Hand-over after the plant visit

The customer moves machines often and feeds them from our overhead plug-in busway. They want a fusible plug-in switch: a steel box that hangs on the busway and feeds one branch circuit. We expect 3,000 a year.

**Ratings:** 100 A continuous, 277/480 V, 60 Hz, three phases and an unswitched neutral. Fault level up to 200 kA. They stock UL 248-12 Class R fuses, 100 A, 600 V (200 long, 34 across, blades 19.05 x 3.18, one notched); ordinary fuses of that size must not fit. Test 2,200 V for 60 s.

**Busway (mm):** four bars 6.35 thick at 19 centres, B, A, C, N from the top, behind an opening about 100 square. The upper rail needs 25 clear behind the housing face. The earth bar below it is picked up on its rear face, 20 behind. The lower rail is gripped from behind at about 54. A slot beside the opening is there for polarising.

**Plugging on:** one person, one screwdriver, busway live, one way round only, earth first. It must not switch on until secured, nor come loose while on.

**Use:** worked from the floor by a pole with a hook up to 18 mm, at no more than 120 N; a 150 N pull must do no damage. Contacts must snap, and stand at least 12 mm apart when off. Padlock in off, 8 mm shackle. The door stays shut when on, against a 150 N pull, except to a fitter with a tool; with it open the switch must not close.

**Limits:** 530 high, 300 wide with handle, 180 out from the housing face at any point of the throw, 10 kg with fuses.

**Wiring:** AWG 12 to 1/0, bending space to NEC 312.6, 1 1/4 inch conduit at top or bottom.

**Place:** indoors, 40 °C, IP20.

**Works:** the usual switchgear shop, with sheet metal, machining, welding, presses and painting, and suppliers for castings, forgings, extrusions, plastics, rubber, springs, plating and fasteners.

The designer's answer:

**What hangs on the rail and what the pole does to it**

Take the full 10 kg (98 N) plus a 150 N pole pull on one hook. With the rail at most 30 mm from the box, that is 248 x 30 = 7.4 N m. A hook arm 16.5 x 3 mm sees 7,440 / 136 = 55 MPa. The pull, up to 138 mm in front of the box's back, also tips the box on its lower bumps: with the weight, about 34 N m over 142 mm puts 240 N on the hook's tip. At most 19 mm aside of the arm's middle and 11 below it, that adds 4,560 / 24.75 + 2,640 / 136 = 204 MPa. The sum, about 260, is under S355's 355. The same pull on an eye 87.5 mm from the shaft gives 13 N m, which sizes the switch train.

**Fitting four bars, three long fuses and cables into the box**

1. *Jaws in two columns.* A sprung jaw is nearly 19 mm high and the bars are at 19 mm, so one column would leave under 1 mm between phases; I want at least 5.5. Alternate jaws therefore stand 51 mm aside. Each has two silvered CuCr1Zr leaves 1.2 thick, backed by steel springs that keep the pressure when the copper is hot.

2. *Switch above the fuses.* Side by side, three switch poles (125), three fuses (122), cable room (57) and handle (42) need 346 mm of the 300 allowed. In line, the box is 215 wide and the unit 480 high. Poles are at 44 pitch: a 34 mm fuse, a 3.6 barrier and 3.2 of air on each side. The block sits toward the handle, leaving 57 mm beside the fuses, on the hinge side, for cables.

3. *Fuses 8 mm off their poles.* In line with them, the outer fuse would pass 1.5 mm from the main spring; moved over, it clears by 9.5.

**Going on and off a live busway**

4. *Two fixed hooks and one clamp.* Bolts would mean working on a live housing. Hooks carry the weight while the fitter swings the box in. The earth stab drops behind the earth bar as the box is hung, before the swing brings in the jaws. A finger on the back enters the housing's polarising slot, so the box goes on one way round only.

5. *A screw-drawn clamp.* The arm rides on two rivets, one in a cam slot, so 12.8 mm of draw also lifts its tip behind the lower rail. The left-hand M6 x 1 thread makes clockwise tighten. I estimate 400 N at 0.6 N m.

6. *A link between clamp and handle.* The clamp screw blocks the link until the clamp is within 2 mm of tight; with the switch on, the link blocks the screw.

**Making the contacts snap, whatever the hand does**

7. *A spring over dead centre, not a direct drive.* With the handle fixed to the blades, a slow hand could hold an arc. Here the handle turns a cam on a 28 mm crank against a compression spring of 3 mm wire, 19 outside, 14 active coils. Its rate is 14 N/mm: 9 mm of preload gives 125 N, and 30 mm at dead centre 420 N. The peak is 6.7 N m, or 77 N at the long arm's eye; about 85 with friction, to be tested. A second, short arm to pull on for closing would need 157 N at an eye 43 mm out, and would swing 2.7 mm behind the plane of the housing face. The handle therefore has only the long arm, which the pole pulls down to open and pushes up to close.

8. *Free play in the train.* The cam can run 42° ahead of the handle and has 54° of play at the rotor. On opening it strikes the rotor 18° past dead centre with 394 N x 11.6 mm = 4.6 N m. On closing, the hand moves the blades 17° first, but about 14 mm of gap remains when the spring takes over. When on, the cam leads the handle by 24°, which winds the handle spring to about 0.08 N m. That holds up the long arm, whose weight pulls with less than 0.04.

9. *Strength for welded contacts.* Hand and spring together put 17.7 N m on the rotor. Its 18 mm journal sees 15 MPa in shear; the 28 x 6 arm, twisted by the offset cam, about 23 MPa. Bridges on two legs carry the torque past the hinge contacts. At 24 x 9.5 they would see about 31 MPa, before the blade's slot is counted, and legs of 4.5 mm would see 41 in bending. That is about where moulded polyester breaks, so the bridges are 27 x 15.5 and see 11 MPa. Beside the blade two strips of 5.6 x 15.5 remain, 21.6 apart: 17,700 / 21.6 = 820 N on 87 mm², with a peak of 14 MPa. The legs, 7 x 27.5, see 17,700 / 882 = 20 MPa. The rotor must still be proof-tested.

10. *Arc chutes.* Each pole has five notched steel plates between fibre cheeks. Gas leaves by narrow slots at the cover's front edge, away from the conduit.

**100 A through every neck**

11. *Sections.* Blade at its keying hole, 39 mm²: 2.6 A/mm². Narrowest line strap, 32 mm²: 3.1. Hinge contact foot, 28.5 mm²: 3.5. The worst are the jaw leaves at their rivet holes and the load clip beside its lug, both about 24 mm²: 4.2. Joints through the switch deck have steel sleeves, so bolt force does not rest on plastic.

12. *Class R only.* A 3 mm pin across each load clip passes the notched blade and stops a plain one short of its seat.

**The door and the cam**

13. When off, the cam's rim holds a catch clear of the door. As the cam turns, the catch drops behind the keeper. A slotted stud lifts it for service. With the door open, a second lever falls into a step in the cam and blocks closing.

**How 3,000 a year are made**

- Box, door, hooks, handle and levers: laser-cut and bent steel, 1.5 to 3 mm. No blanking dies to pay for. The body's rim, bumps and screw collars are pressed.
- Cam and guide rod: laser-cut 16MnCr5, case-hardened for wear.
- Leaves, clips, hairpin springs, blades and arc plates: stamped. There are 9,000 to 45,000 of each a year.
- Line straps: cut and bent copper, silvered.
- Bases, jaw insulator and rotor: compression-moulded BMC, for heat and tracking, with draft and no undercuts. The rotor is moulded over its blades.
- Arc cover: injection-moulded PBT-GF30 V0.
- Shaft, stud, pins and bush: turned.
- Lugs: sawn aluminium, drilled, tapped and tinned.
- Bought: fuses, screws, washers, solid rivets, E-clips, sleeves and rejection pins.

**Order of assembly**

1. Weld the ends and dial plate to the body; paint, with threads and bonding faces masked.
2. Rivet on hooks, bonding spring and earth stab. Fit finger, window barrier and earth lug.
3. Fit stud, interlock lever and catch, then the mechanism on its plate, the door latch, and the clamp with link and handle.
4. Build the switch base with contacts, straps, insulator and jaws; screw it in.
5. Drop in the rotor, then chutes and cover.
6. Fit load base, load clips, lugs and fuses.
7. Hang the door and curl the hinge tabs over it.
8. Test interlocks, contact resistance and insulation.

**Against the visit note**

| Target | Verdict |
|---|---|
| 100 A at 40 °C | To be tested; an estimated 42 W must leave through 0.36 m² of box, 0.10 of it facing the busway. Fuses in enclosed switches are usually loaded to 80 % continuously, so their maker must confirm 100 A in that heat, or the rating must be settled with the customer |
| 200 kA | To be tested; rests on the Class R fuses |
| Ordinary fuses rejected | Missed: the pins keep a plain blade from seating, but it enters the parallel part of the wings by about 3.5 mm and may still make contact. The load clips' wings must flare low enough to clear a plain blade on the pin even when sprung together, the hairpins sit below that flare, the pins be longer and headed, as no hairpin then keeps them in, and the shorter grip be tested for heat |
| 2,200 V; IP20 | To be tested |
| 530 x 300 | Met as drawn: 480 x 266. The larger box, 530 x 298, leaves no tolerance in height, which must be checked |
| 180 from housing | Met: 161 at mid-throw |
| 10 kg | 8.6 as drawn; the larger box that the cables need, about 9.5, must be weighed |
| One screwdriver, one way round | Met: one slotted clamp screw, and a finger that finds its slot only one way round |
| Earth first | To be tested on a busway length |
| Busway rails and earth bar | Met as drawn at the hooks, 25 behind the housing face, and the stab, 20. The clamp closes to 53.7 for a rail at about 54; the rail's tolerance must be asked for, and the draw lengthened to cover it |
| Clamp and switch bar each other | Missed: slack of 2 to 2.5 mm remains. A spring in the clamp must grip the rail throughout it; its force and the room for it have to be worked out |
| Pole hook 18 | Met: 22 mm eye |
| 120 N throw | To be tested: about 85 at the long arm's eye, both ways |
| 150 N pull | To be tested, with the whole train: the legs of the rotor's bridges see 20 MPa, where about 31 may break them |
| Snap action | Met past dead centre; to be tested for speed |
| 12 mm gap when off | Met: 24 |
| 8 mm padlock | Met: 9 mm slots |
| Door interlocks | Missed in one case: with the door open a finger on the lever's nose frees the switch. The nose must be shrouded from all but a tongue on the door. The lever's arm can be pushed too, so a shroud that covers both and clears the catch and keeper has to be worked out |
| 150 N on door | To be tested; the catch arm sees 22 MPa |
| AWG 12 to 1/0 | Met: 11 mm bores, in the earth lug too, where 9 mm would take only AWG 10 to 2 |
| Conduit entries | Met: hole above, knockout below |
| Bending space | Missed for 1/0 entering opposite the lugs: 89 of 140 mm. That is just what AWG 2 copper needs, with no tolerance. It carries 100 A continuously only if the terminals are rated 75 °C and the switch is listed for 100 % load; if one of these fails, AWG 1 is needed, with 114 mm, and if both fail, 1/0. The 57 mm beside the fuses is also short for cables from the top: AWG 2 needs 64, 1/0 89. So are the 44 mm above the switch. The box must grow to 530 x 298, about 9.5 kg, with the last millimetre saved at the lugs, and the top hole must move over the cable room |
| 3,000 a year | Met by the processes above; not costed |

Weak spots I must follow up:

- If the handle is held at the opening trip, the gap is only about 10 mm until the throw is finished. A longer free lead would let the handle come nearer to off on a welded pole. The 12 mm are asked for when off, where there are 24, but this stays open: the switch must also break its current with the handle held there, or the cam's lead and its play at the rotor must be worked out anew.
- The clamp's tail and nut flange yield above about 1.6 N m, so its slotted stem is only 8 mm across, to invite a small screwdriver. A strong hand still bends them, and thicker ones would only pass the pull on to the pivot rivet and the rail. A stop between screw and nut must end the tightening once the clamp's spring is drawn up.

The model below still lacks the reshaped load clips with their pins, the clamp's longer draw, spring and stop, the interlock's shroud and the larger box, and can't be released before they are made.

design.py (build123d, millimetres) builds the pieces and their assembly, and ends with product, the parts list, where each made piece names the folder of its shop programs. Its other words: bodies: what moves as one, the first standing still; joins: how the copies of a body hold; joints: a tree, each at 0 in the pose drawn; after: joints that move first; holds_by: the pair that keeps a setting, or hand, or load; stops: copies that meet at the end of a range; loops: pins that close a linkage; followers: pushed along until they touch; springs: their two ends; order: each copy with the way it comes from, and how far; show: about six seconds of the product at work; stands: false if it is held, hung or bolted down; mounted: what a wall, door or bench holds; comes_out: pulls right out; along: threaded on before the wire is fixed; pushed: stays until it is moved on; part_of: the larger machine; seat: steadied by a rider; limbs: a latch, tab or flap that bends as part of its piece; yearly: how many are made in a year; spec: the ratings, loads, sizes and flows of such a product; tools: tool points with their payload. Part 1 of 2:

FILE: design.py
"""Fusible busway plug-in switch: 100 A, 277/480 V, three phases and a solid neutral."""
from math import acos, atan2, copysign, cos, degrees, radians, sin, tan

from build123d import *


# Box. Its back lies at x = 0; places on the back are (y, z), places on a side are (x, z).
SHEET, PLATE = 1.5, 3
WIDTH, HEIGHT, DEPTH, CORNER_R = 215, 474, 116.5, 3
DOOR_GAP, LATCH_GAP, DOOR_FLANGE, END_FLANGE = 1.5, 2.5, 14.5, 15
DOOR_Y = (LATCH_GAP - DOOR_GAP) / 2
SIDE, BOTTOM = WIDTH / 2, DOOR_GAP + SHEET
TOP, MIDDLE = BOTTOM + HEIGHT, BOTTOM + HEIGHT / 2
WINDOW = [(-27, 329), (77, 329), (77, 400), (49, 428), (-27, 428)]  # fits the busway's plug-in opening
WINDOW_R, RIM_H, RIM_NOTCH = 16, 5, (9, 16, 3)  # notch: y, width, depth
BUMPS, BUMP_L, BUMP_W, BUMP_H = [(82, 308), (-38, 308)], 28, 18, 5
CONDUIT, CONDUIT_D = (35, 48), 44  # for 1 1/4 inch conduit
KNOCKOUT = (50, 0)  # a second entry, in the lower end and facing the lugs
SIDE_WINDOW = (59.5, 63.5, 386, 391)
CENTRE = 20.5  # y of the middle pole
BASE_SCREWS = [(CENTRE + 67.5, 383), (CENTRE - 67.5, 383), (43, 245), (-56, 245)]
LOAD_SCREWS = [(CENTRE + y, 126.5) for y in (50, -50)]
SPARE_HOLES = [(y, z) for y, _ in LOAD_SCREWS for z in (177.5, 205.5)]  # load base for shorter fuses
LINER_SCREW, EARTH_SCREW, FINGER_SCREW = (CENTRE, 293), (-16.5, 439.5), (78, 442)
COLLARS = [*BASE_SCREWS, *LOAD_SCREWS, *SPARE_HOLES, LINER_SCREW, EARTH_SCREW, FINGER_SCREW]
M5, M5_CLEAR, COLLAR_D, COLLAR_H = 5, 5.5, 7.5, 2
FINGER_Z, FINGER_W, FINGER_OUT = 424, 12.5, 25
FINGER_SLOT, FINGER_HOLE = (FINGER_SCREW[0], 428.5, 16, 13), (FINGER_SCREW[0], 452.5, 6)
HINGE_AXIS, HINGE_R, HINGE_W, HINGE_WRAP = (102, -110), 6, 25, 205
HINGE_ZS = [MIDDLE + 163 * i for i in (-1, 0, 1)]
HINGE_ROOT_R = -HINGE_AXIS[1] - SIDE + SHEET / 2
HINGE_ROOT = HINGE_AXIS[0] - HINGE_R - HINGE_ROOT_R
RIB_ZS, RIB_X, RIB_R = (100, 204, 381.5), 96, 2.5

HOOK_TOP, HOOK_REACH, HOOK_ARM, HOOK_TIP, HOOK_H, HOOK_W = 469.5, 33, 16.5, 23, 51.5, 21
RIVET_D, HOOK_RIVETS = 5, [(12.5, 462), (12.5, 425.5)]
STAB_Y, STAB_T, STAB_REACH, STAB_RIVETS = -56.5, 2, 27, [(-72.5, 462), (-72.5, 448)]
BOND_T, BOND_TEETH, TOOTH_PITCH = 0.6, 5, 3

JAWS = [((-2.5, 48.5)[i % 2], 405.5 - 19 * i) for i in range(4)]
JAW_W, LEAF_T, BACKING_T, JAW_RIVETS, JAW_RIVET_D = 13, 1.2, 0.8, (9.5, 16.5), 3
LEAF_ROOT, LEAF_CREST, LEAF_FALL = 5, Vector(28.5, 6.2), -33
BAR_T, STRAP_X, STRAP_NOSE, STRAP_STEP = 3, 16, 26, 4  # straps of 39 mm2
LINER_T, GRID_FLOOR, GRID_OUT = 1, 3, 3
GRID = [(-6, 330.5), (50, 330.5), (61.5, 340), (61.5, 405), (57.5, 405), (57.5, 411), (54, 411), (54, 406),
        (22, 406), (22, 414), (-23.5, 414), (-23.5, 362), (-9.5, 362), (-9.5, 358.5), (-6, 358.5)]

# Switch and fuses
PIVOT, POLE_PITCH, DRAFT = Vector(51, 339), 44, 0.5
POLES = [CENTRE + POLE_PITCH * i for i in (1, 0, -1)]
BARRIERS = [CENTRE + POLE_PITCH * i for i in (0.5, -0.5)]
DECK, DECK_T, WALL, BASE_HALF, BARRIER_TOP, LOAD_SEAT = 25, 4.5, 3, 62.5, 72, 7
CELL_ZS, COVER_TOP, COVER_T, VENT_X, VENT_W = (318, 431), 110, 2.5, 88, 2
COVER_SCREWS = [(y + aside, z) for y in BARRIERS for aside, z in ((-5, CELL_ZS[0] - 5), (0, CELL_ZS[1] + 5))]
CLIP_T, CLIP_L, CLIP_FOOT, CLIP_WAIST, CLIP_SLOPE, CLIP_TAIL = 1.5, 18, 19, 31.5, 50, 27
BLADE_PRESET, FUSE_PRESET = 0.4, 1.4  # degrees that a wing is formed tight: with its hairpin it presses with 32 and 52 N
HAIRPIN_T, HAIRPIN_W, HAIRPIN_H, HAIRPIN_TAPER = 0.8, 10, 19, 1.5
FIXED_X, FIXED_Z = DECK - DECK_T - CLIP_T, PIVOT.Y + 54
TERMINAL_Z, JOINT_SLEEVE = FIXED_Z + CLIP_TAIL, (8, 5.3, DECK_T)  # the sleeve keeps the joint's bolt force off the deck
FUSE_L, FUSE_D, FUSE_BLADE, FUSE_NOTCH = 200, 34, (19.05, 3.18, 25.4), (7.1, 12.7)  # UL 248-12 Class R, 100 A, 600 V
FUSE_X, FUSE_SHIFT, LINE_CLIP_Z, REJECTION_PIN = 51.5, 8, 302, (3, 6)  # the fuses stand aside, clear of the main spring
FUSES, FUSE_BARRIERS = [y - FUSE_SHIFT for y in POLES], [y - FUSE_SHIFT for y in BARRIERS]
LOAD_CLIP_Z = LINE_CLIP_Z - 175
LUG, LUG_BORE, LUG_BORE_H, LUG_SET = (16, 18, 35), 11, 15.5, 10  # takes AWG 12 to 1/0
LUG_Z, NEUTRAL_LUG, NEUTRAL_SCREW = LOAD_CLIP_Z - 24.5, (-66, 335.5), (-50, 335.5)
HINGE_SCREWS, LOAD_SCREW_ZS = [(4.5, PIVOT.Y - 20), (-FUSE_SHIFT, LINE_CLIP_Z - 18.5)], (LOAD_CLIP_Z + 17, LUG_Z - 15)
TAPPING_D, PILOT_D = 4.2, 3.4
EARTH_LUG, EARTH_BORE, EARTH_BORE_H, EARTH_SET, EARTH_TANG = (16, 14, 24), 11, 8.5, 8, 4  # takes AWG 12 to 1/0
CONICAL_M5, CONICAL_M6, BASE_SEAT = (11, 5.3, 1.2), (14, 6.4, 1.5), DECK + 1.5  # DIN 6796 washers, pressed flat
BLADE_W, BLADE_L, JOURNAL_D, YOKE, ROTOR_ARM, DOG = 16, 63, 18, (14.5, 30), (28, 6), (20, 30, 12)
ARC_T, ARC_HALF, ARC_L, ARC_TAB, ARC_STAKE, ARC_Z = 1.5, CLIP_FOOT / 2 + 2 * CLIP_T + 0.2, 26, 12, (1, 14), 399
ARC_XS = [58 + 7 * i for i in range(5)]

# Handle and snap mechanism. Angles run from +x toward +z and are those of the switch when off.
# Blades and hinge contacts get contact grease, and all pivots and cam faces lithium grease.
HANDLE_ANGLE, HANDLE_TRAVEL, HANDLE_W, HANDLE_OFFSET, HANDLE_Y, EYE_D = -48, 80, 35, 9, 112, 22
LONG_ARM, HANDLE_END = (32, 87, 37.5), -18.5  # riser, eye, height; the plate's end behind the shaft
LOCK_SLOT, LOCK_ROWS = (19, 9), (HANDLE_OFFSET + 7.5, HANDLE_OFFSET - 7.5)  # the slots end short of the bends
CAM_TRAVEL, DEAD_CENTRE, CAM_LEAD, ROTOR_TRAVEL = 104, 68, 42, 50  # the cam may run ahead of the handle by its lead
ROTOR_PLAY, ROTOR_ANGLE, DRIVE_ANGLE = CAM_TRAVEL - ROTOR_TRAVEL, 90 - ROTOR_TRAVEL, HANDLE_ANGLE + 180
SHAFT_D, HANDLE_FLATS, BUSH_D, BUSH_KNURL, SPIGOT_D, CAM_Y, ROD_Y = 14, 9, 17, 18, 18, 94.5, 92.5
DRIVE_T, DRIVE_R, DRIVE_W, DRIVE_SEAT, DRIVE_FLATS, DRIVE_Y = 2.5, 24, 12, 19, 15, 91.6
CRANK_R, CRANK_W, ANCHOR_R, ANCHOR_ANGLE, ANCHOR_D, ROD_SHOULDER, SEAT_T = 28, 15, 102, -64, 8, 12, 2
SPRING_D, SPRING_WIRE, SPRING_COILS, SPRING_PRELOAD = 19, 3, 14, 9  # 125 N when off, 420 at dead centre, 325 when on
DIAL_T, DIAL_R, STOP_D, STOP_OFF, STOP_ON, PLATE_SCREWS = 2.5, 50, 8, 22, 27, [(72, 205), (72, 188)]
STUD, STUD_HEAD, STUD_BEARING, STUD_KNURL, DRIVER_SLOT = Vector(41, 403), (16, 9), 9, 7, (1.5, 2.5)
RIM_R, CATCH_LIFT, LOBE_ANGLE, LOBE_R, CATCH_PLAY = 38, 6.5, 68, 5, (-9.5, 2.5)
LEVER_Y, LEVER_LIFT, TAIL_ANGLE, TOOTH, STOP_TAB, NOSE_Z, EAR_R = SIDE - SHEET - 0.2, 6.5, -119, (51, 61), (13, 19), 356, 2.5
KEEPER_BAR, KEEPER_YS, KEEPER_RAIL = (89, 95), (87, 104), 3.3
E_CLIP, GROOVE_W, COIL_HOOK_R, COIL_HOLE_D = (6, 0.7, 12), 0.75, 2, 3  # DIN 6799
LATCH_T, LATCH_FLEX, LATCH_Y, LATCH_Z = 0.6, 5.5, SIDE - SHEET - PLATE, (PLATE_SCREWS[0][1] + PLATE_SCREWS[1][1]) / 2

# Lower clamp, slack. Its left-hand screw, turned clockwise, draws it up behind the busway's lower rail with 400 N at 0.6 N m.
CLAMP, CLAMP_GUIDE, CLAMP_ANGLE, CLAMP_DRAW = Vector(49, 289), Vector(17, 287.5), 14, 12.8  # rivets, tilt and stroke
ARM_T, ARM_H, ARM_TIP, ARM_TAIL, ARM_Y, BRACKET_Y, SCREW_Y = 3, 26.5, -123.5, 28.5, 107.8, 111, 121
NUT_FLANGE, NUT_HOLE, CLAMP_THREAD, CLAMP_PITCH, HEEL = 15.5, 8, 6, 1, (-10.5, 3, 10)
TAB, LINK_PIN, LINK_Y, LINK_T, LINK_SLOT = Vector(-1.5, 20), Vector(-13, -12), 119.2, 2.5, (12, 35.5)
PIN_D, PIN_HEAD, PIN_TAIL_D, PIN_UPSET, END_CHAMFER = 6, (10, 2), 5, (7.5, 1.2), 0.4


def polar(length, angle):
    return Vector(length * cos(radians(angle)), length * sin(radians(angle)))


def turned(point, angle):
    return Vector(point).rotate(Axis.Z, angle)


def bearing(way):
    return degrees(atan2(way.Y, way.X))


CRANK_ANGLE = ANCHOR_ANGLE - DEAD_CENTRE
CRANK, ANCHOR = PIVOT + polar(CRANK_R, CRANK_ANGLE), PIVOT + polar(ANCHOR_R, ANCHOR_ANGLE)
ROD_L, ROD_ANGLE = (ANCHOR - CRANK).length, bearing(ANCHOR - CRANK)
SPRING_L = round(ROD_L - ROD_SHOULDER - SEAT_T - ANCHOR_D / 2, 2)
ROD_W = SPRING_D - 2 * SPRING_WIRE - 0.6
TORSION = {  # coil radius, wire, the hole that one leg hooks into, the corner that the other leg bears on
    "Handle spring": (14, 1.4, polar(20, CRANK_ANGLE), turned((DRIVE_R - DRIVE_T / 2, -DRIVE_W / 2), DRIVE_ANGLE)),
    "Catch spring": (6, 1.2, Vector(14, 0), turned((STOP_TAB[0], -PLATE), TAIL_ANGLE))}
STOPS = [turned((STOP_OFF, HANDLE_OFFSET - (HANDLE_W + STOP_D) / 2), HANDLE_ANGLE),
         turned((STOP_ON, HANDLE_OFFSET + (HANDLE_W + STOP_D) / 2), HANDLE_ANGLE + HANDLE_TRAVEL)]
LINK_AT, TAB_AT = PIVOT + turned(LINK_PIN, HANDLE_ANGLE), CLAMP + turned(TAB, CLAMP_ANGLE)
CAM_SLOT = [turned(CLAMP_GUIDE - CLAMP, -CLAMP_ANGLE), CLAMP_GUIDE - CLAMP - Vector(CLAMP_DRAW, 0)]
SUB, LOW = Mode.SUBTRACT, (Align.CENTER, Align.CENTER, Align.MIN)


def strip(points, thickness, inside_r):
    """Section of bent sheet whose middle line runs through the points."""
    with BuildSketch() as section:
        with BuildLine():
            FilletPolyline(*points, radius=inside_r + thickness / 2)
        trace(line_width=thickness)
    return section.sketch


def outline(*corners):
    """Polygon; a third number rounds that corner."""
    with BuildSketch() as face:
        Polygon(*[corner[:2] for corner in corners], align=None)
        for x, y, r in (corner for corner in corners if len(corner) == 3):
            fillet(face.vertices().sort_by_distance((x, y))[0], r)
    return face.sketch


def span(x0, x1, y0, y1):
    """Rectangle between its edges."""
    return outline((x0, y0), (x1, y0), (x1, y1), (x0, y1))


def slot(start, end, width):
    with BuildSketch() as face:
        SlotCenterPoint((Vector(start) + Vector(end)) / 2, end, width)
    return face.sketch


def level(z):
    return Plane.XY.offset(z)


def ear(reach, sides, high, thickness):
    """Tongue along +X between two sides, bent square at the reach; its plate lies on the same side of Z = 0 as its tip."""
    root, inner, outer, face = reach - 13, reach - thickness / 2, reach + thickness / 2, copysign(thickness, high)
    with BuildPart() as tongue:
        with BuildSketch(Plane.XZ.offset(-sides[1])):
            add(outline((root, 0), (outer, 0, EAR_R + thickness), (outer, high), (inner, high), (inner, face, EAR_R), (root, face)))
        extrude(amount=sides[1] - sides[0], dir=(0, -1, 0))
    return tongue.part


# ---- Enclosure. Pieces on the back are drawn as seen from the door, with Z the depth.

def window(grown=0):
    with BuildSketch() as face:
        add(outline(*[(*corner, WINDOW_R) for corner in WINDOW]))
        offset(amount=grown)
    return face.sketch


def body_skin(inset, collar_d):
    """What the body's outside (inset 0) or inside (inset SHEET) encloses."""
    with BuildPart() as skin:
        with BuildSketch(level(inset)):
            add(span(inset - SIDE, SIDE - inset, BOTTOM, TOP))
        extrude(amount=DEPTH - inset)
        fillet(skin.edges().filter_by(Axis.Y).group_by(Axis.Z)[0], CORNER_R + SHEET - inset)
        with BuildSketch(level(inset)):
            add(window(SHEET - inset))
        extrude(amount=-RIM_H - 2 * inset)
        back = skin.faces().filter_by(Axis.Z).filter_by_position(Axis.Z, inset - 0.1, inset + 0.1)[0]
        fillet(back.inner_wires()[0].edges(), SHEET + inset)
        with BuildSketch(level(inset)), Locations(*COLLARS):
            Circle(collar_d / 2)
        extrude(amount=-COLLAR_H - 2 * inset)
        dome_r = (BUMP_W ** 2 / 4 + BUMP_H ** 2) / (2 * BUMP_H)
        for y, z in BUMPS:
            with BuildSketch(Plane.XY.shift_origin((y, z, 0)).offset(dome_r - BUMP_H)):
                SlotCenterToCenter(BUMP_L - BUMP_W, 2 * (dome_r - inset), rotation=90)
                split(bisect_by=Plane.YZ)
            revolve(axis=Axis((y, z, dome_r - BUMP_H), (0, 1, 0)), revolution_arc=180)
        rib_r = RIB_R + SHEET - inset
        for z in RIB_ZS:  # they centre the door's flange
            with Locations((-SIDE + RIB_R + 0.3, z, RIB_X)):
                Sphere(rib_r)
                Cylinder(rib_r, DEPTH - RIB_X, align=LOW)
    return skin.part


def hinge_tab(curled):
    with BuildSketch() as section:
        with BuildLine():
            root = JernArc((SHEET / 2 - SIDE, HINGE_ROOT), (0, 1), HINGE_ROOT_R, 90)
            if curled:
                JernArc(root @ 1, root % 1, HINGE_R, -HINGE_WRAP)
            else:
                PolarLine(root @ 1, HINGE_R * radians(HINGE_WRAP), 180)
        trace(line_width=SHEET)
    return section.sketch


def side_holes(hand):
    """(x, z, d) of the holes in the handle side (+1) or the hinge side (-1)."""
    holes = [(x, z, RIVET_D + 0.1) for x, z in HOOK_RIVETS]
    if hand > 0:
        holes += [(PIVOT.X, PIVOT.Y, BUSH_D + 0.2), (STUD.X, STUD.Y, STUD_BEARING + 0.4)]
        holes += [(p.X, p.Y, PIN_TAIL_D + 0.1) for p in (CLAMP, CLAMP_GUIDE)] + [(x, z, 4.5) for x, z in PLATE_SCREWS]
    return holes


def make_body(curled=True):
    with BuildPart() as body:
        add(body_skin(0, COLLAR_D))
        add(body_skin(SHEET, M5), mode=SUB)
        with BuildSketch():
            with Locations(FINGER_SLOT[:2]):
                Rectangle(*FINGER_SLOT[2:])
            with Locations(FINGER_HOLE[:2]):
                Circle(FINGER_HOLE[2] / 2)
            with Locations(*STAB_RIVETS):
                Circle(RIVET_D / 2 + 0.05)
        extrude(amount=SHEET, mode=SUB)
        with Locations((-SIDE, MIDDLE, DEPTH)):  # room for the door's corner
            Box(10, HEIGHT, 2, mode=SUB)
        with Locations((RIM_NOTCH[0], WINDOW[0][1], -RIM_H)):
            Box(RIM_NOTCH[1], 10, RIM_NOTCH[2], align=LOW, mode=SUB)
        for hand in (1, -1):
            with BuildSketch(Plane((hand * SIDE, 0, 0), x_dir=(0, 0, 1), z_dir=(-1, 0, 0))):
                for x, z, d in side_holes(hand):
                    with Locations((x, z)):
                        Circle(d / 2)
                if hand > 0:
                    add(span(*SIDE_WINDOW))
                else:
                    for z in HINGE_ZS:
                        add(span(HINGE_ROOT, DEPTH, z - HINGE_W / 2 - SHEET, z + HINGE_W / 2 + SHEET))
            extrude(amount=hand * SHEET, mode=SUB)
        with BuildSketch(*[Plane.XZ.offset(-z) for z in HINGE_ZS]):
            add(hinge_tab(curled))
        extrude(amount=HINGE_W / 2, both=True)
    return body.part


def make_end(top):
    """End wall, spot-welded into the body by three flanges."""
    half, mid = SIDE - SHEET, SHEET / 2
    with BuildPart() as end:
        with BuildSketch(Plane.YZ.offset(SHEET + CORNER_R)):
            add(strip([(mid - half, -END_FLANGE), (mid - half, -mid), (half - mid, -mid), (half - mid, -END_FLANGE)], SHEET, SHEET))
        extrude(amount=DEPTH - 0.5 - SHEET - CORNER_R)
        with BuildSketch(Plane.XZ):
            add(strip([(SHEET + mid, -END_FLANGE), (SHEET + mid, -mid), (10, -mid)], SHEET, SHEET))
        extrude(amount=half - CORNER_R, both=True)
        if top:
            with Locations(CONDUIT):
                Hole(CONDUIT_D / 2, SHEET)
            with BuildSketch(Plane.XZ), Locations((HOOK_RIVETS[0][0], -END_FLANGE)):
                Circle(RIVET_D)
            extrude(amount=SIDE, both=True, mode=SUB)
            with BuildSketch(Plane.YZ), Locations((STAB_RIVETS[0][0], -END_FLANGE)):
                Circle(RIVET_D)
            extrude(amount=2 * SHEET, mode=SUB)
        else:
            with BuildSketch(), Locations(KNOCKOUT):
                Circle(CONDUIT_D / 2)
                Circle(CONDUIT_D / 2 - SHEET, mode=SUB)
                Rectangle(2, CONDUIT_D + 1, mode=SUB)
            extrude(amount=-SHEET, mode=SUB)
    return end.part


def make_door():
    mid = SHEET / 2
    across, along = SIDE + DOOR_GAP + DOOR_Y, HEIGHT / 2 + DOOR_GAP
    with BuildPart() as door:
        for plane, inside, length in ((Plane.XZ, across, along), (Plane.YZ, along, across)):
            with BuildSketch(plane):
                edge, rim = inside + mid, SHEET - DOOR_FLANGE
                add(strip([(-edge, rim), (-edge, mid), (edge, mid), (edge, rim)], SHEET, SHEET))
            extrude(amount=length - SHEET, both=True)
        with Locations(*[(-across, z - MIDDLE, HINGE_AXIS[0] + HINGE_R - DEPTH) for z in HINGE_ZS]):
            Box(3 * SHEET, HINGE_W + 1, SHEET + 0.5, mode=SUB)
        with BuildSketch(), Locations((LATCH_Y - DOOR_Y, LATCH_Z - MIDDLE)):  # the latch's head passes the wide part
            add(span(-2, 1.5, -5.5, 5.5))
            add(span(-13.5, -2, -10.5, 10.5))
        extrude(amount=SHEET, mode=SUB)
    return door.part


def make_latch():
    reach, mid = DEPTH + SHEET + 0.5 - PLATE_SCREWS[0][0], LATCH_T / 2
    knee = Vector(reach + 3, mid)
    with BuildPart() as latch:
        with BuildSketch(Plane.XZ):
            add(strip([(-7, mid), knee, knee + polar(17, 28)], LATCH_T, 4 * LATCH_T))
        extrude(amount=20, both=True)
        with BuildSketch():
            half = [(-7, 15, 2), (7, 15, 2), (13, 9), (reach - 10, 9), (reach - 5, 4.5), (reach, 4.5), (reach, 9), (reach + 20, 9)]
            add(outline(*half, *[(c[0], -c[1], *c[2:]) for c in reversed(half)]))
            with Locations(*[(0, z - LATCH_Z) for _, z in PLATE_SCREWS]):
                Circle(2.25, mode=SUB)
        extrude(amount=10, mode=Mode.INTERSECT)
        fillet(latch.edges().group_by(Axis.X)[-2], 4)
    return latch.part


def make_keeper():
    """The catch's hook drops into its window."""
    mid, (rear, front), (low, high) = PLATE / 2, [x - DEPTH for x in KEEPER_BAR], KEEPER_YS
    with BuildPart() as keeper:
        with BuildSketch(Plane.XZ.offset(-high)):
            add(strip([(-mid, 22), (-mid, mid), (rear, mid)], PLATE, PLATE))
        extrude(amount=high - low)
        with BuildSketch():
            add(span(front, front + 10, low + KEEPER_RAIL, high - KEEPER_RAIL))
        extrude(amount=PLATE, mode=SUB)
    return keeper.part


def hook_plate():
    with BuildSketch() as face:
        add(outline((-1, -HOOK_H, 6), (HOOK_W, -HOOK_H), (HOOK_W, 0), (-1, 0)))
        with Locations(*[(x, z - HOOK_TOP) for x, z in HOOK_RIVETS]):
            Circle(RIVET_D / 2 + 0.05, mode=SUB)
    return face.sketch


def make_hook(hand):
    mid, tip = PLATE / 2, PLATE / 2 - HOOK_REACH
    with BuildPart() as hook:
        with BuildSketch(Plane.XZ):
            add(hook_plate())
        extrude(amount=-hand * PLATE)
        with BuildSketch():
            add(strip([(-1, hand * mid), (tip, hand * mid), (tip, -hand * 17.5)], PLATE, PLATE))
        extrude(amount=-HOOK_ARM)
        with BuildSketch(Plane.YZ.offset(-HOOK_REACH)):
            add(outline(*[(-hand * c[0], *c[1:]) for c in [(PLATE, 0), (PLATE, -HOOK_TIP, 1.5), (17.5, -HOOK_TIP, 1.5), (17.5, 0)]]))
        extrude(amount=PLATE)
    return hook.part


def make_bonding_spring():
    """The busway's rail bends it aside, and its teeth bite through the paint."""
    mid, low, inward = BOND_T / 2, -HOOK_ARM - 2, 10
    with BuildPart() as spring:
        with BuildSketch(Plane.XZ):
            add(hook_plate())
            add(span(-1, 3, -HOOK_H, 0), mode=SUB)
        extrude(amount=BOND_T)
        with BuildSketch(level(low)):
            add(strip([(4, -mid), (-1.5, -mid), (-1.5, inward), (-11, inward)], BOND_T, 4 * BOND_T))
        extrude(amount=-BOND_TEETH * TOOTH_PITCH)
        with BuildSketch(Plane.XZ), Locations(*[(-11, low - TOOTH_PITCH * i) for i in range(BOND_TEETH + 1)]):
            RegularPolygon(TOOTH_PITCH / 2 - 0.2, 4)
        extrude(amount=-2 * inward, mode=SUB)
    return spring.part


def make_earth_stab():
    mid, web, r = STAB_T / 2, 19.5, 2
    face, back_leg = mid - STAB_REACH, 18
    with BuildPart() as stab:
        with BuildSketch():
            add(span(-25.5, -mid - r, -29.5, 0))
            with Locations((-25.5, 0), (-25.5, -29.5)):
                Circle(2.5, mode=SUB)
            with Locations(*[(y - STAB_Y, z - HOOK_TOP) for y, z in STAB_RIVETS]):
                Circle(RIVET_D / 2 + 0.05, mode=SUB)
        extrude(amount=-STAB_T)
        with BuildSketch(Plane.XZ):
            add(strip([(-5, -mid), (0, -mid), (0, face), (back_leg, face), (back_leg, -8)], STAB_T, r))
        extrude(amount=web)
        with BuildSketch(Plane.YZ.offset(back_leg / 2)):  # flared tongue
            add(strip([(-web, face), (-web - 2.5, face), (-web - 10, face - 2.7)], STAB_T, r))
        extrude(amount=back_leg / 2 - mid - r, both=True)
        with BuildSketch(Plane((back_leg / 2, -web - 10, face - 2.7), x_dir=(1, 0, 0), z_dir=(0, -2.7, 7.5))):
            add(span(-10, 10, 0, 6))
        extrude(amount=mid, both=True)
    return stab.part


def make_finger():
    """Polarising finger: the unit goes on the busway one way only."""
    mid, z = PLATE / 2, FINGER_Z - FINGER_SCREW[1]
    with BuildPart() as finger:
        with BuildSketch(Plane.YZ):
            add(strip([(16, mid), (z, mid), (z, -FINGER_OUT - SHEET)], PLATE, 4))
        extrude(amount=FINGER_W / 2, both=True)
        chamfer(finger.edges().filter_by(Axis.Y).group_by(Axis.Z)[0], 2)
        Hole(M5_CLEAR / 2)
    return finger.part


def make_liner():
    with BuildPart() as liner:
        with BuildSketch():
            add(outline((-82, 235, 3), (97, 235, 3), (97, 394), (84, 394), (84, 418), (68, 418), (68, 433, 3), (-82, 433, 3)))
            with BuildSketch(mode=SUB):
                add(outline(*GRID))
                offset(amount=1, kind=Kind.INTERSECTION)  # the jaws pass through
            with Locations(*BASE_SCREWS, LINER_SCREW):
                Circle(M5_CLEAR / 2, mode=SUB)
        extrude(amount=LINER_T)
    return liner.part


# ---- Plug jaws

def jaw_rivet_holes():
    with BuildSketch() as holes, Locations(*[(x, 0) for x in JAW_RIVETS]):
        Circle(JAW_RIVET_D / 2 + 0.05)
    return holes.sketch


def make_jaw_leaf():
    mid = LEAF_T / 2
    valley = LEAF_CREST + polar(8.5, LEAF_FALL)
    curl = valley + polar(9, 22)
    with BuildPart() as leaf:
        with BuildSketch():
            with BuildLine():
                FilletPolyline((LEAF_ROOT, mid), (22, mid), LEAF_CREST, valley, curl, curl + polar(7.5, 162), radius=[2.6, 3.6, 2.6, 2.2])
            trace(line_width=LEAF_T)
        extrude(amount=JAW_W / 2, both=True)
        with BuildSketch(Plane.XZ):
            add(jaw_rivet_holes())
        extrude(amount=-LEAF_T, mode=SUB)
    return leaf.part


def make_jaw_spring():
    """Steel backing: its tip lies on the leaf just behind the contact."""
    mid = LEAF_T + BACKING_T / 2
    on_leaf = LEAF_CREST + polar((LEAF_T + BACKING_T) / 2, LEAF_FALL + 90)
    with BuildPart() as spring:
        with BuildSketch():
            corners = [(LEAF_ROOT, mid), (21, mid), on_leaf + polar(-1.8, LEAF_FALL), on_leaf + polar(6.5, LEAF_FALL)]
            add(strip(corners, BACKING_T, 4 * BACKING_T))
        extrude(amount=JAW_W / 2, both=True)
        with BuildSketch(Plane.XZ):
            add(jaw_rivet_holes())
        extrude(amount=-LEAF_T - BACKING_T, mode=SUB)
    return spring.part


STRAPS = dict(B=(JAWS[0], STRAP_STEP, 1), A=(JAWS[1], STRAP_STEP, 1), C=(JAWS[2], -STRAP_STEP, 1), N=(JAWS[3], 0, -1))


def strap_leg(phase):
    """The flat run behind the deck, from the strap's bend to its terminal"""
    (y, z), step, way = STRAPS[phase]
    left, right, start = y + step - JAW_W / 2, y + step + JAW_W / 2, z + way * 1.5 * BAR_T
    low, high = TERMINAL_Z - 7, TERMINAL_Z + 7
    with BuildSketch() as leg:
        if phase == "N":
            (end, row), half = NEUTRAL_LUG, JAW_W / 2
            add(outline((right, start), (left, start), (left, row + half), (end - 8, row + half), (end - 8, row - half), (right, row - half, 3)))
            with Locations(NEUTRAL_SCREW):
                Circle(half + 2)
            holes = [(NEUTRAL_LUG, M5_CLEAR), (NEUTRAL_SCREW, 4.5)]
        else:
            pole = POLES["ABC".index(phase)]
            if phase == "C":
                add(outline((left, start), (right, start), (right, start + 4), (pole + 7, start + 21), (pole + 7, high, 3),
                            (pole - 7, high, 3), (pole - 7, start + 20), (left, start + 2)))
            else:
                add(outline((left, start), (right, start), (right, low), (pole + 7.5, low, 3), (pole + 7.5, high, 3), (left, high, 3)))
            holes = [((pole, TERMINAL_Z), M5_CLEAR)]
        for at, d in holes:
            with Locations(at):
                Circle(d / 2, mode=SUB)
    return leg.sketch


def make_strap(phase):
    (y, z), step, way = STRAPS[phase]
    mid, half, bend = STRAP_X + BAR_T / 2, JAW_W / 2, STRAP_X - BAR_T
    with BuildPart() as strap:
        with BuildSketch(Plane.XZ.offset(-z).shift_origin((y, z, 0))):
            edge = [(0, -STRAP_NOSE), (0, 2), (step, 10), (step, bend)]
            add(outline(*[(x + half, d) for x, d in edge], *[(x - half, d) for x, d in reversed(edge)]))
            with Locations(*[(0, -x) for x in JAW_RIVETS]):
                Circle(JAW_RIVET_D / 2 + 0.05, mode=SUB)
        extrude(amount=BAR_T / 2, both=True)
        chamfer(strap.edges().filter_by(Axis.Y).group_by(Axis.Z)[0], 2)
        with BuildSketch(Plane.YZ.offset(y + step)):
            add(strip([(z, bend - 1), (z, mid), (z + way * 2 * BAR_T, mid)], BAR_T, BAR_T))
        extrude(amount=half, both=True)
        with BuildSketch(level(STRAP_X)):
            add(strap_leg(phase))
        extrude(amount=BAR_T)
    return strap.part


def make_sleeve():
    """Shrunk over the neutral jaw's rivets."""
    wall, stack = 0.6, BAR_T + 2 * (LEAF_T + BACKING_T + 1.8)
    with BuildPart() as sleeve:
        for grown, mode in ((wall, Mode.ADD), (-0.03, SUB)):
            with BuildSketch(Plane.YZ.offset(LEAF_ROOT - 0.5 - grown)):
                RectangleRounded(stack + 2 * grown, JAW_W + 2 * grown, 1.7 + grown)
            extrude(amount=15.5 + grown, mode=mode)
            with BuildSketch(Plane.YZ.offset(-8)):
                Rectangle(BAR_T + 2 * grown, JAW_W + 2 * grown)
            extrude(amount=13, mode=mode)
    return sleeve.part


GRID_CELLS = [
    [(19.5, 374), (19.5, 411), (-20.5, 411), (-20.5, 395), (-10.5, 395), (-10.5, 374)],
    [(-24.5, 374), (-13, 374), (-13, 392.5), (-24.5, 392.5)],
    [(22, 374), (59.5, 374), (59.5, 395), (55.5, 400), (55.5, 411), (22, 411)],
    [(-6.5, 356), (59.5, 356), (59.5, 371.5), (-15, 371.5), (-15, 364), (-6.5, 364)],
    [(-3.5, 348.5), (36, 348.5), (40, 341.5), (58, 341.5), (58, 353.5), (-3.5, 353.5)],
    [(18.5, 333), (48, 333), (48, 339), (38.5, 339), (34.5, 346), (18.5, 346)],
    [(-3.5, 333), (16, 333), (16, 346), (-3.5, 346)]]


def strap_slots():
    """Room for the straps and their bends."""
    with BuildPart() as slots:
        with BuildSketch(level(STRAP_X)):
            for (y, z), step, way in STRAPS.values():
                with Locations((y + step / 2, z + way * BAR_T / 2)):
                    Rectangle(JAW_W + abs(step) + 0.6, 2 * BAR_T + 0.6)
        extrude(amount=-GRID_FLOOR)
    return slots.part


def make_jaw_insulator():
    floor = STRAP_X - GRID_FLOOR
    with BuildPart() as block:
        with BuildSketch(level(STRAP_X)):
            add(span(-27.5, 66, 327, 414))
        extrude(amount=SHEET + LINER_T - STRAP_X, taper=DRAFT)
        with BuildSketch(level(SHEET + LINER_T)):
            add(outline(*GRID))
            add(span(-30, 70, 413.7, 420), mode=SUB)
        extrude(amount=-SHEET - LINER_T - GRID_OUT, taper=DRAFT)
        for cell in GRID_CELLS:
            with BuildSketch(level(-GRID_OUT)):
                add(outline(*cell))
            extrude(amount=floor + GRID_OUT, taper=DRAFT, mode=SUB)
        add(strap_slots(), mode=SUB)
    return block.part


# ---- Switch, fuse clips and terminals

def make_clip(foot, wings, holes):
    """Copper foot with a pair of wings at each (x, y, gap) and a hole at each (x, y, d)."""
    mid = CLIP_T / 2
    corner = CLIP_FOOT / 2 + 1.5 * CLIP_T * tan(radians(90 - CLIP_SLOPE / 2))
    with BuildPart() as clip:
        with BuildSketch():
            add(outline(*foot))
        extrude(amount=CLIP_T)
        for at, y, gap in wings:
            waist = gap / 2 + mid
            wing = [(corner, mid), (waist, mid + (corner - waist) * tan(radians(CLIP_SLOPE))), (waist, CLIP_WAIST),
                    tuple(Vector(waist, CLIP_WAIST) + polar(4, 60))[:2]]
            with BuildSketch(Plane.XZ.offset(-y)), Locations((at, 0)):
                add(strip([(-x, z) for x, z in reversed(wing)] + wing, CLIP_T, CLIP_T))
            extrude(amount=CLIP_L / 2, both=True)
        for x, y, d in holes:
            with Locations((x, y)):
                Hole(d / 2)
    return clip.part


def make_fixed_contact():
    half, low, high = CLIP_FOOT / 2, -CLIP_L / 2, CLIP_TAIL + 7
    return make_clip([(-half, low), (half, low), (half, high), (-half, high)], [(0, 0, BAR_T)], [(0, CLIP_TAIL, M5_CLEAR)])


def make_hinge_clip():
    half, fuse, holes = CLIP_FOOT / 2, LINE_CLIP_Z - PIVOT.Y, [(x, z - PIVOT.Y, 4.5) for x, z in HINGE_SCREWS]
    upper, lower, end, left, right = -CLIP_L / 2 - 2, fuse + CLIP_L / 2 + 2, holes[1][1] - 7, -FUSE_SHIFT - half, half - FUSE_SHIFT
    foot = [(half, CLIP_L / 2), (-half, CLIP_L / 2), (-half, upper), (left + 3.5, upper), (left + 3.5, lower + 3.5), (left, lower),
            (left, end), (right, end), (right, lower), (half, lower)]
    return make_clip(foot, [(0, 0, BAR_T), (-FUSE_SHIFT, fuse, FUSE_BLADE[1])], holes)


def make_load_clip():
    """The pin across its wings lets only a Class R fuse's notched blade reach its seat. A plain one may still touch the wings, until they are reshaped."""
    (upper, lower), lug = [z - LOAD_CLIP_Z for z in LOAD_SCREW_ZS], LUG_Z - LOAD_CLIP_Z
    step = lug + LUG[1] / 2 + 1
    edge = [(LUG[0] / 2, lower - 6), (LUG[0] / 2, step), (CLIP_FOOT / 2, step), (CLIP_FOOT / 2, upper + 6)]
    with BuildPart() as clip:
        add(make_clip(edge + [(-x, y) for x, y in reversed(edge)], [(0, 0, FUSE_BLADE[1])], [(0, upper, 4.5), (0, lug, M5_CLEAR), (0, lower, 4.5)]))
        with Locations(Plane.YZ.shift_origin((0, 0, FUSE_X - DECK))):
            Cylinder(REJECTION_PIN[0] / 2 + 0.05, CLIP_FOOT, mode=SUB)
    return clip.part


def make_contact_spring():
    """Steel hairpin whose tips squeeze a pair of wings with about 24 N. The cover or a lug stands behind its bow."""
    tip, length = Vector((BAR_T + 2 * CLIP_T - 0.2 + HAIRPIN_T) / 2, -CLIP_L / 2 + 1), CLIP_L
    knee = tip + polar(length, 90 - HAIRPIN_TAPER)
    with BuildPart() as spring:
        with BuildSketch():
            with BuildLine():
                leg = Line(tip, knee)
                TangentArc(knee, (-knee.X, knee.Y), tangent=leg % 1)
                mirror(leg, about=Plane.YZ)
            trace(line_width=HAIRPIN_T)
        extrude(amount=HAIRPIN_W)
    return spring.part


def make_blade():
    half = BLADE_W / 2
    with BuildPart() as blade:
        with BuildSketch():
            Circle(half)
            add(outline((0, -half), (BLADE_L, -half, 2), (BLADE_L, half, 2), (0, half)))
            with Locations((sum(YOKE) / 2, 0)):  # the rotor's resin keys through it
                Circle(1.5, mode=SUB)
        extrude(amount=BAR_T / 2, both=True)
    return blade.part


def rotor_pockets():
    """Room for the hinge clips' wings."""
    with BuildPart() as pockets:
        with BuildSketch(Plane.YZ.offset(-20)), Locations(*[(0, CENTRE - y) for y in POLES]):
            Rectangle(30, 14)
        extrude(amount=20 + YOKE[0], taper=DRAFT)
    return pockets.part


def make_rotor(bare=False):
    """Crossbar, moulded over the three blades; the dog on its arm stands in the cam's notch."""
    arm = (-BASE_HALF - 0.7, -BASE_HALF - 0.7 - ROTOR_ARM[1])
    with BuildPart() as rotor:
        with Locations((0, 0, arm[0] - 1)):
            Cylinder(JOURNAL_D / 2, 2 * BASE_HALF + 1, align=LOW)
        fillet(rotor.edges().group_by(Axis.Z)[-1], JOURNAL_D / 2 - 0.5)
        for length, high, taper in ((YOKE[1], 28, 1), (-JOURNAL_D / 2 - 0.5, 24, 12)):  # lower behind, clear of the hinge clips
            with BuildSketch(Plane.YZ), Locations(*[(0, CENTRE - y) for y in POLES]):
                Rectangle(high, 28)
            extrude(amount=length, taper=taper)
        for length in (DOG[1], -JOURNAL_D / 2 - 1):
            with BuildSketch(Plane.YZ):
                add(span(-ROTOR_ARM[0] / 2, ROTOR_ARM[0] / 2, *arm))
            extrude(amount=length, taper=DRAFT)
        with BuildSketch(Plane.YZ.offset(DOG[0])):
            add(span(-DOG[2] / 2, DOG[2] / 2, arm[1] + 1, CENTRE - CAM_Y - PLATE))
        extrude(amount=DOG[1] - DOG[0], taper=1)
        add(rotor_pockets(), mode=SUB)
        if not bare:
            with Locations(*[(0, 0, CENTRE - y) for y in POLES]):
                add(make_blade(), mode=SUB)
    return rotor.part


def cells(wall, left=CENTRE + BASE_HALF, right=CENTRE - BASE_HALF, barriers=BARRIERS):
    """The three pole chambers between walls of that thickness."""
    edges = [left - wall / 2, *barriers, right + wall / 2]
    return [(low + wall / 2, high - wall / 2) for high, low in zip(edges, edges[1:])]


def fuse_rests():
    with BuildPart() as rests:
        with BuildSketch(level(DECK)), Locations(*[(y, 0) for y in FUSES]):
            Rectangle(14, WALL)
        extrude(amount=FUSE_X - FUSE_D / 2 - DECK, taper=DRAFT)
    return rests.part


def base_outline():
    left, right, (low, high) = CENTRE + BASE_HALF, CENTRE - BASE_HALF, CELL_ZS
    return outline((-63, 238), (left - 5, 238), (left - 5, low - 6), (left, low - 1), (left, 352), (left + 8, 352), (left + 8, 390), (left, 390),
                   (left, high), (right, high), (right, 353), (-78, 353), (-78, 321), (right - FUSE_SHIFT, 321), (right - FUSE_SHIFT, 252), (-63, 252))


def make_switch_base():
    foot, under, (low, high) = SHEET + LINER_T, DECK - DECK_T, CELL_ZS
    hinge_screws = [(pole + y, z) for pole in POLES for y, z in HINGE_SCREWS]
    with BuildPart() as base:
        with BuildSketch(level(DECK)):
            add(base_outline())
        extrude(amount=foot - DECK, taper=DRAFT)
        with BuildSketch(level(foot)):
            add(base_outline())
            offset(amount=-WALL, kind=Kind.INTERSECTION)
        extrude(amount=under - foot, taper=DRAFT, mode=SUB)
        for places, r, down in ((BASE_SCREWS, 6.2, foot), (hinge_screws, 5, 11), (COVER_SCREWS[1::2], 5.6, under)):
            with BuildSketch(level(DECK)), Locations(*places):
                Circle(r)
            extrude(amount=down - DECK, taper=DRAFT)
        with BuildSketch(level(under)):  # ribs close each pole's room down to the jaw insulator
            add(strip([(3, 356), (3, 378), (-7, 389), (-7, 429)], 2.5, 2))
            for edges in ((37, 39.5, 356, 429), (-40, 81, 355, 357.5)):
                add(span(*edges))
        extrude(amount=STRAP_X - under, taper=DRAFT)
        with BuildSketch(level(STRAP_X)), Locations((-7, 422), (38.25, 422)):  # and beyond it down to the barrier
            Rectangle(2.2, 15)
        extrude(amount=foot - STRAP_X, taper=DRAFT)
        with BuildSketch(level(under)):  # pads take the thrust of plugging on
            for edges in ((-5, 8, 411, 417), (45, 49.5, 392, 404), (-13, 0, 373, 379), (42, 55, 331, 343), (-56, -44, 331, 343)):
                add(span(*edges))
        extrude(amount=-CLIP_T)
        with BuildSketch(level(DECK)):
            add(span(CENTRE - BASE_HALF, CENTRE + BASE_HALF, low, high))
        extrude(amount=PIVOT.X - DECK, taper=DRAFT)
        for cell in cells(WALL):
            with BuildSketch(level(PIVOT.X)):
                add(span(*cell, low - 5, high - WALL))
            extrude(amount=DECK - PIVOT.X, taper=DRAFT, mode=SUB)
        with BuildSketch(level(DECK)):
            for y in FUSE_BARRIERS:
                add(span(y - 1.8, y + 1.8, 252, low - 12))
        extrude(amount=BARRIER_TOP - DECK, taper=DRAFT)
        with Locations((0, LINE_CLIP_Z - 31)):
            add(fuse_rests())
        for places, r, top in ((COVER_SCREWS, 5.6, PIVOT.X), ([NEUTRAL_SCREW], 5.6, DECK + 7), (BASE_SCREWS, 5.2, BASE_SEAT)):
            with BuildSketch(level(DECK)), Locations(*places):
                Circle(r)
            extrude(amount=top - DECK, taper=DRAFT)
        with BuildSketch(level(DECK)), Locations((CENTRE + BASE_HALF + 3, PIVOT.Y + 21)):  # stops the rotor just past closed
            Rectangle(8, 7)
        extrude(amount=PIVOT.X - ROTOR_ARM[0] / 2 - 0.5 - DECK, taper=DRAFT)
        with Locations(Plane.YZ.shift_origin((0, PIVOT.Y, PIVOT.X))):
            Cylinder(JOURNAL_D / 2 + 0.15, WIDTH, mode=SUB)
        with Locations((FINGER_SCREW[0], FINGER_Z + 3, foot)):  # the skirt bridges the finger
            Box(FINGER_W + 2, 12, PLATE, align=LOW, mode=SUB)
        with BuildSketch(level(DECK)):
            with Locations(*[(y, FIXED_Z) for y in POLES]):
                Rectangle(2 * (ARC_HALF + ARC_T) + 0.4, CLIP_L + 0.6)
            with Locations(NEUTRAL_LUG):
                Rectangle(LUG[0] + 0.4, LUG[1] + 0.4)
        for window_face in base.pending_faces[:]:
            extrude(window_face, amount=-DECK_T, taper=-1, mode=SUB)
        with BuildSketch(level(DECK)):
            with Locations(*BASE_SCREWS):
                Circle(M5_CLEAR / 2)
            with Locations(*[(y, TERMINAL_Z) for y in POLES]):
                Circle(JOINT_SLEEVE[0] / 2 + 0.1)
        extrude(amount=-DECK, taper=-DRAFT, mode=SUB)
        with BuildSketch(level(DECK)), Locations(*BASE_SCREWS):
            Circle(M5_CLEAR / 2)
        extrude(amount=BASE_SEAT - DECK, taper=-DRAFT, mode=SUB)
        for places, mouth, deep in ((hinge_screws, DECK, -12), (COVER_SCREWS, PIVOT.X, -12), ([NEUTRAL_SCREW], STRAP_X + BAR_T, 11)):
            with BuildSketch(level(mouth)), Locations(*places):
                Circle(PILOT_D / 2)
            extrude(amount=deep, taper=DRAFT, mode=SUB)
    return base.part


def cover_envelope():
    with BuildPart() as envelope:
        with BuildSketch(level(PIVOT.X)):
            add(span(CENTRE - BASE_HALF + 0.2, CENTRE + BASE_HALF - 0.2, *CELL_ZS))
        extrude(amount=COVER_TOP - PIVOT.X, taper=2 * DRAFT)
        fillet(envelope.edges().filter_by_position(Axis.Z, PIVOT.X + 1, COVER_TOP + 1), COVER_T)
    return envelope.part


def arc_vents():
    """Narrow slots at the cover's front edge, away from the conduit and its cables."""
    with BuildPart() as vents:
        with BuildSketch(level(COVER_TOP + 1)), Locations(*[(y + s * aside, CELL_ZS[1]) for y in POLES for aside in (4.5, 10) for s in (1, -1)]):
            Rectangle(VENT_W + 0.4, 10)
        extrude(amount=VENT_X - COVER_TOP - 1, taper=2 * DRAFT)
    return vents.part


def make_arc_cover():
    """Closes the chambers and the rotor's bearings."""
    (low, high), fin = CELL_ZS, ARC_Z + ARC_L / 2 + 0.5
    rest = PIVOT + turned((BLADE_L - 7, -BLADE_W / 2), ROTOR_ANGLE - 2)
    with BuildPart() as cover:
        add(cover_envelope())
        with BuildSketch(level(PIVOT.X)), Locations(*COVER_SCREWS):
            Rectangle(10, 12)
        extrude(amount=3)
        for cell in cells(COVER_T):
            with BuildSketch(level(PIVOT.X)):
                add(span(*cell, low + COVER_T, high - COVER_T))
            extrude(amount=COVER_TOP - COVER_T - PIVOT.X, taper=2 * DRAFT, mode=SUB)
            fillet(cover.edges(Select.LAST).filter_by_position(Axis.Z, PIVOT.X + 5, COVER_TOP), 1)
        with BuildSketch(level(PIVOT.X)), Locations(*[(y, low + COVER_T / 2) for y in POLES]):  # skirts keep fingers out
            Rectangle(30, COVER_T)
        extrude(amount=DECK + 7 - PIVOT.X, taper=DRAFT)
        with BuildSketch(level(COVER_TOP - 1)), Locations((CENTRE, rest.Y - COVER_T / 2)):  # stops the blades just past open
            Rectangle(2 * BASE_HALF - 4, COVER_T)
        extrude(amount=rest.X - COVER_TOP + 1, taper=DRAFT)
        for top, bottom, thick, ends in ((COVER_TOP - 1, PIVOT.X, 3, (fin, high - 1.5)), (PIVOT.X, FIXED_X + HAIRPIN_H + 4, 1.9, (fin + 0.6, fin + 8))):
            with BuildSketch(level(top)), Locations(*[(y, 0) for y in POLES]):  # fins split the gas and keep the hairpins on
                add(span(-thick / 2, thick / 2, *ends))
            extrude(amount=bottom - top, taper=DRAFT)
        add(arc_vents(), mode=SUB)
        with Locations(Plane.YZ.shift_origin((0, PIVOT.Y, PIVOT.X))):
            Cylinder(JOURNAL_D / 2 + 0.15, WIDTH, mode=SUB)
        with Locations(*[(y, z, PIVOT.X) for y, z in COVER_SCREWS]):
            Cylinder(2.25, 3, align=LOW, mode=SUB)
    return cover.part


def make_arc_plate(staked=True):
    """Its tabs pass through the cheeks and are spread outside them."""
    half, end, (high, wide) = ARC_HALF, ARC_L / 2, ARC_STAKE
    with BuildPart() as plate:
        with BuildSketch():
            Rectangle(2 * half, ARC_L)
            Rectangle(2 * (half + ARC_T + (0 if staked else high * wide / ARC_TAB)), ARC_TAB)
            if staked:
                with GridLocations(2 * (half + ARC_T) + high, 0, 2, 1):
                    Rectangle(high, wide)
            add(outline((-6, -end), (6, -end), (2.8, -end + 7), (2.8, 7, 2.5), (-2.8, 7, 2.5), (-2.8, -end + 7)), mode=SUB)
        extrude(amount=ARC_T)
    return plate.part


def make_arc_cheek():
    """Its tenon stands in the deck's window, and the cover holds it down."""
    tenon = CLIP_L / 2
    with BuildPart() as cheek:
        with BuildSketch():
            add(span(DECK, COVER_TOP - COVER_T - 0.2, -tenon - 4, tenon + 10))
            add(span(DECK - DECK_T, DECK, -tenon, tenon))
            with Locations(*[(x + ARC_T / 2, ARC_Z - FIXED_Z) for x in ARC_XS]):
                Rectangle(ARC_T + 0.1, ARC_TAB + 0.2, mode=SUB)
        extrude(amount=ARC_T / 2, both=True)
    return cheek.part


def load_counterbores():
    with BuildPart() as bores:
        with BuildSketch(level(DECK)), Locations(*LOAD_SCREWS):
            Circle(6.2)
        extrude(amount=LOAD_SEAT - DECK, taper=DRAFT)
    return bores.part

def make_load_base():
    left, right, low, high = LOAD_SCREWS[0][0] + 10.5, FUSES[2] - FUSE_D / 2, LUG_Z - 26, LOAD_CLIP_Z + 45
    clip_screws = [(y, z) for y in FUSES for z in LOAD_SCREW_ZS]
    with BuildPart() as base:
        with BuildSketch(level(DECK)):
            add(span(right, left, low, high))
        extrude(amount=SHEET - DECK, taper=DRAFT)
        for cell in cells(WALL, left, right, FUSE_BARRIERS):
            with BuildSketch(level(SHEET)):
                add(span(*cell, low + WALL, high - WALL))
            extrude(amount=DECK - DECK_T - SHEET, taper=DRAFT, mode=SUB)
        for places, r, down in ((LOAD_SCREWS, 9.5, SHEET), (clip_screws, 5, 11)):
            with BuildSketch(level(DECK)), Locations(*places):
                Circle(r)
            extrude(amount=down - DECK, taper=DRAFT)
        with BuildSketch(level(DECK)):
            for y in FUSE_BARRIERS:
                add(span(y - 1.8, y + 1.8, low + 1, high - 1))
        extrude(amount=BARRIER_TOP - DECK, taper=DRAFT)
        with BuildSketch(level(DECK)), Locations(*[(y + s * (LUG[0] / 2 + 3.2), LUG_Z) for y in FUSES for s in (1, -1)]):
            Rectangle(6, LUG[1])  # they keep the lugs from turning
        extrude(amount=8, taper=DRAFT)
        with Locations((0, LOAD_CLIP_Z + 30)):
            add(fuse_rests())
        add(load_counterbores(), mode=SUB)
        for places, d in ((LOAD_SCREWS, M5_CLEAR), ([(y, LUG_Z) for y in FUSES], CONICAL_M5[0] + 1)):
            with Locations(*[(y, z, DECK) for y, z in places]):
                Hole(d / 2, DECK)
        with BuildSketch(level(DECK)), Locations(*clip_screws):
            Circle(PILOT_D / 2)
        extrude(amount=-12, taper=DRAFT, mode=SUB)
    return base.part


def make_lug():
    with BuildPart() as lug:
        Box(*LUG, align=LOW)
        with Locations((0, 0, LUG_BORE_H)):
            Cylinder(LUG_BORE / 2, LUG[1], rotation=(90, 0, 0), mode=SUB)
            Cylinder(LUG_SET / 2, LUG[2], align=LOW, mode=SUB)
        Cylinder(M5 / 2, LUG_BORE_H, align=LOW, mode=SUB)
    return lug.part


EARTH_BODY = -6 - EARTH_LUG[0] / 2
EARTH_SECTION = [(6, 0), (6, EARTH_TANG), (-6, EARTH_TANG), (-6, EARTH_LUG[2]), (-6 - EARTH_LUG[0], EARTH_LUG[2]), (-6 - EARTH_LUG[0], 0)]


def make_earth_lug():
    with BuildPart() as lug:
        with BuildSketch(Plane.XZ):
            add(outline(*EARTH_SECTION))
        extrude(amount=EARTH_LUG[1] / 2, both=True)
        with Locations((EARTH_BODY, 0, EARTH_BORE_H)):
            Cylinder(EARTH_BORE / 2, EARTH_LUG[1], rotation=(90, 0, 0), mode=SUB)
            Cylinder(EARTH_SET / 2, EARTH_LUG[2], align=LOW, mode=SUB)
        Hole(M5_CLEAR / 2)
    return lug.part


# ---- Handle, mechanism and clamp. They are drawn on the handle side, with Z pointing into the box.

def double_d(d, flats):
    with BuildSketch() as face:
        Circle(d / 2)
        Rectangle(2 * d, flats, mode=Mode.INTERSECT)
    return face.sketch


def make_handle():
    mid, half = PLATE / 2, HANDLE_W / 2
    long_rise, long_eye, long_h = LONG_ARM
    low = HANDLE_OFFSET - half
    with BuildPart() as handle:
        with BuildSketch(Plane.XZ.offset(-HANDLE_OFFSET)):
            add(strip([(HANDLE_END, -mid), (long_rise, -mid), (long_rise, mid - long_h), (long_eye + half, mid - long_h)], PLATE, PLATE))
        extrude(amount=half, both=True)
        with BuildSketch(), Locations((0, HANDLE_OFFSET)):
            add(outline((HANDLE_END, -half), (long_eye + half, -half, half - 0.1),
                        (long_eye + half, half, half - 0.1), (HANDLE_END, half, 15)))
        extrude(amount=-long_h, mode=Mode.INTERSECT)
        with BuildSketch():  # lobe for the link, and the pointer
            add(outline((16, low), (2, -15, 8), (-14, -18.5, 6), (-22, -15), (-36, -15, 1), (-32, low - 2), (HANDLE_END, low - 2), (HANDLE_END, low)))
        extrude(amount=-PLATE)
        with BuildSketch():
            add(double_d(SHAFT_D + 0.15, HANDLE_FLATS + 0.2))
            with Locations(LINK_PIN):
                Circle(PIN_TAIL_D / 2 + 0.05)
            with Locations((long_eye, HANDLE_OFFSET)):
                Circle(EYE_D / 2)
        extrude(amount=-long_h, mode=SUB)
        with BuildSketch(Plane.YZ.offset(long_rise)), Locations(*[(y, -long_h / 2) for y in LOCK_ROWS]):
            SlotOverall(*LOCK_SLOT, rotation=90)  # for padlocks
        extrude(amount=mid, both=True, mode=SUB)
    return handle.part


def lock_tab():
    """Stands behind the handle's riser when the switch is off; a padlock goes through both."""
    reach, row, half, foot = LONG_ARM[0] + 5.5, LOCK_ROWS[0], 8.5, SIDE - HANDLE_Y
    with BuildPart() as tab:
        with BuildSketch():
            add(outline((0, 0), (reach - 10, row - half), (reach - 10, row + half), (0, row + half)))
        extrude(amount=-DIAL_T)
        add(ear(reach, (row - half, row + half), foot - LONG_ARM[2] + 4.5, DIAL_T))
        with BuildSketch(Plane.YZ.offset(reach)), Locations((row, foot - LONG_ARM[2] / 2)):
            SlotOverall(*LOCK_SLOT, rotation=90)
        extrude(amount=DIAL_T, both=True, mode=SUB)
    return tab.part


def make_dial():
    with BuildPart() as dial:
        add(lock_tab(), rotation=(0, 0, HANDLE_ANGLE))
        with BuildSketch():
            Circle(DIAL_R)
            add(span(-45, 7, -20, DIAL_R), mode=Mode.INTERSECT)
            Circle(17)
            for stop in STOPS:
                add(slot((0, 0), stop, 2 * STOP_D - 1))
            with Locations(*STOPS):
                Circle(STOP_D / 2 + 0.1, mode=SUB)
            with Locations((-38, -14)):
                Circle(1.5, mode=SUB)
        extrude(amount=-DIAL_T)
        Hole(BUSH_D / 2 + 0.1, DIAL_T)
    return dial.part
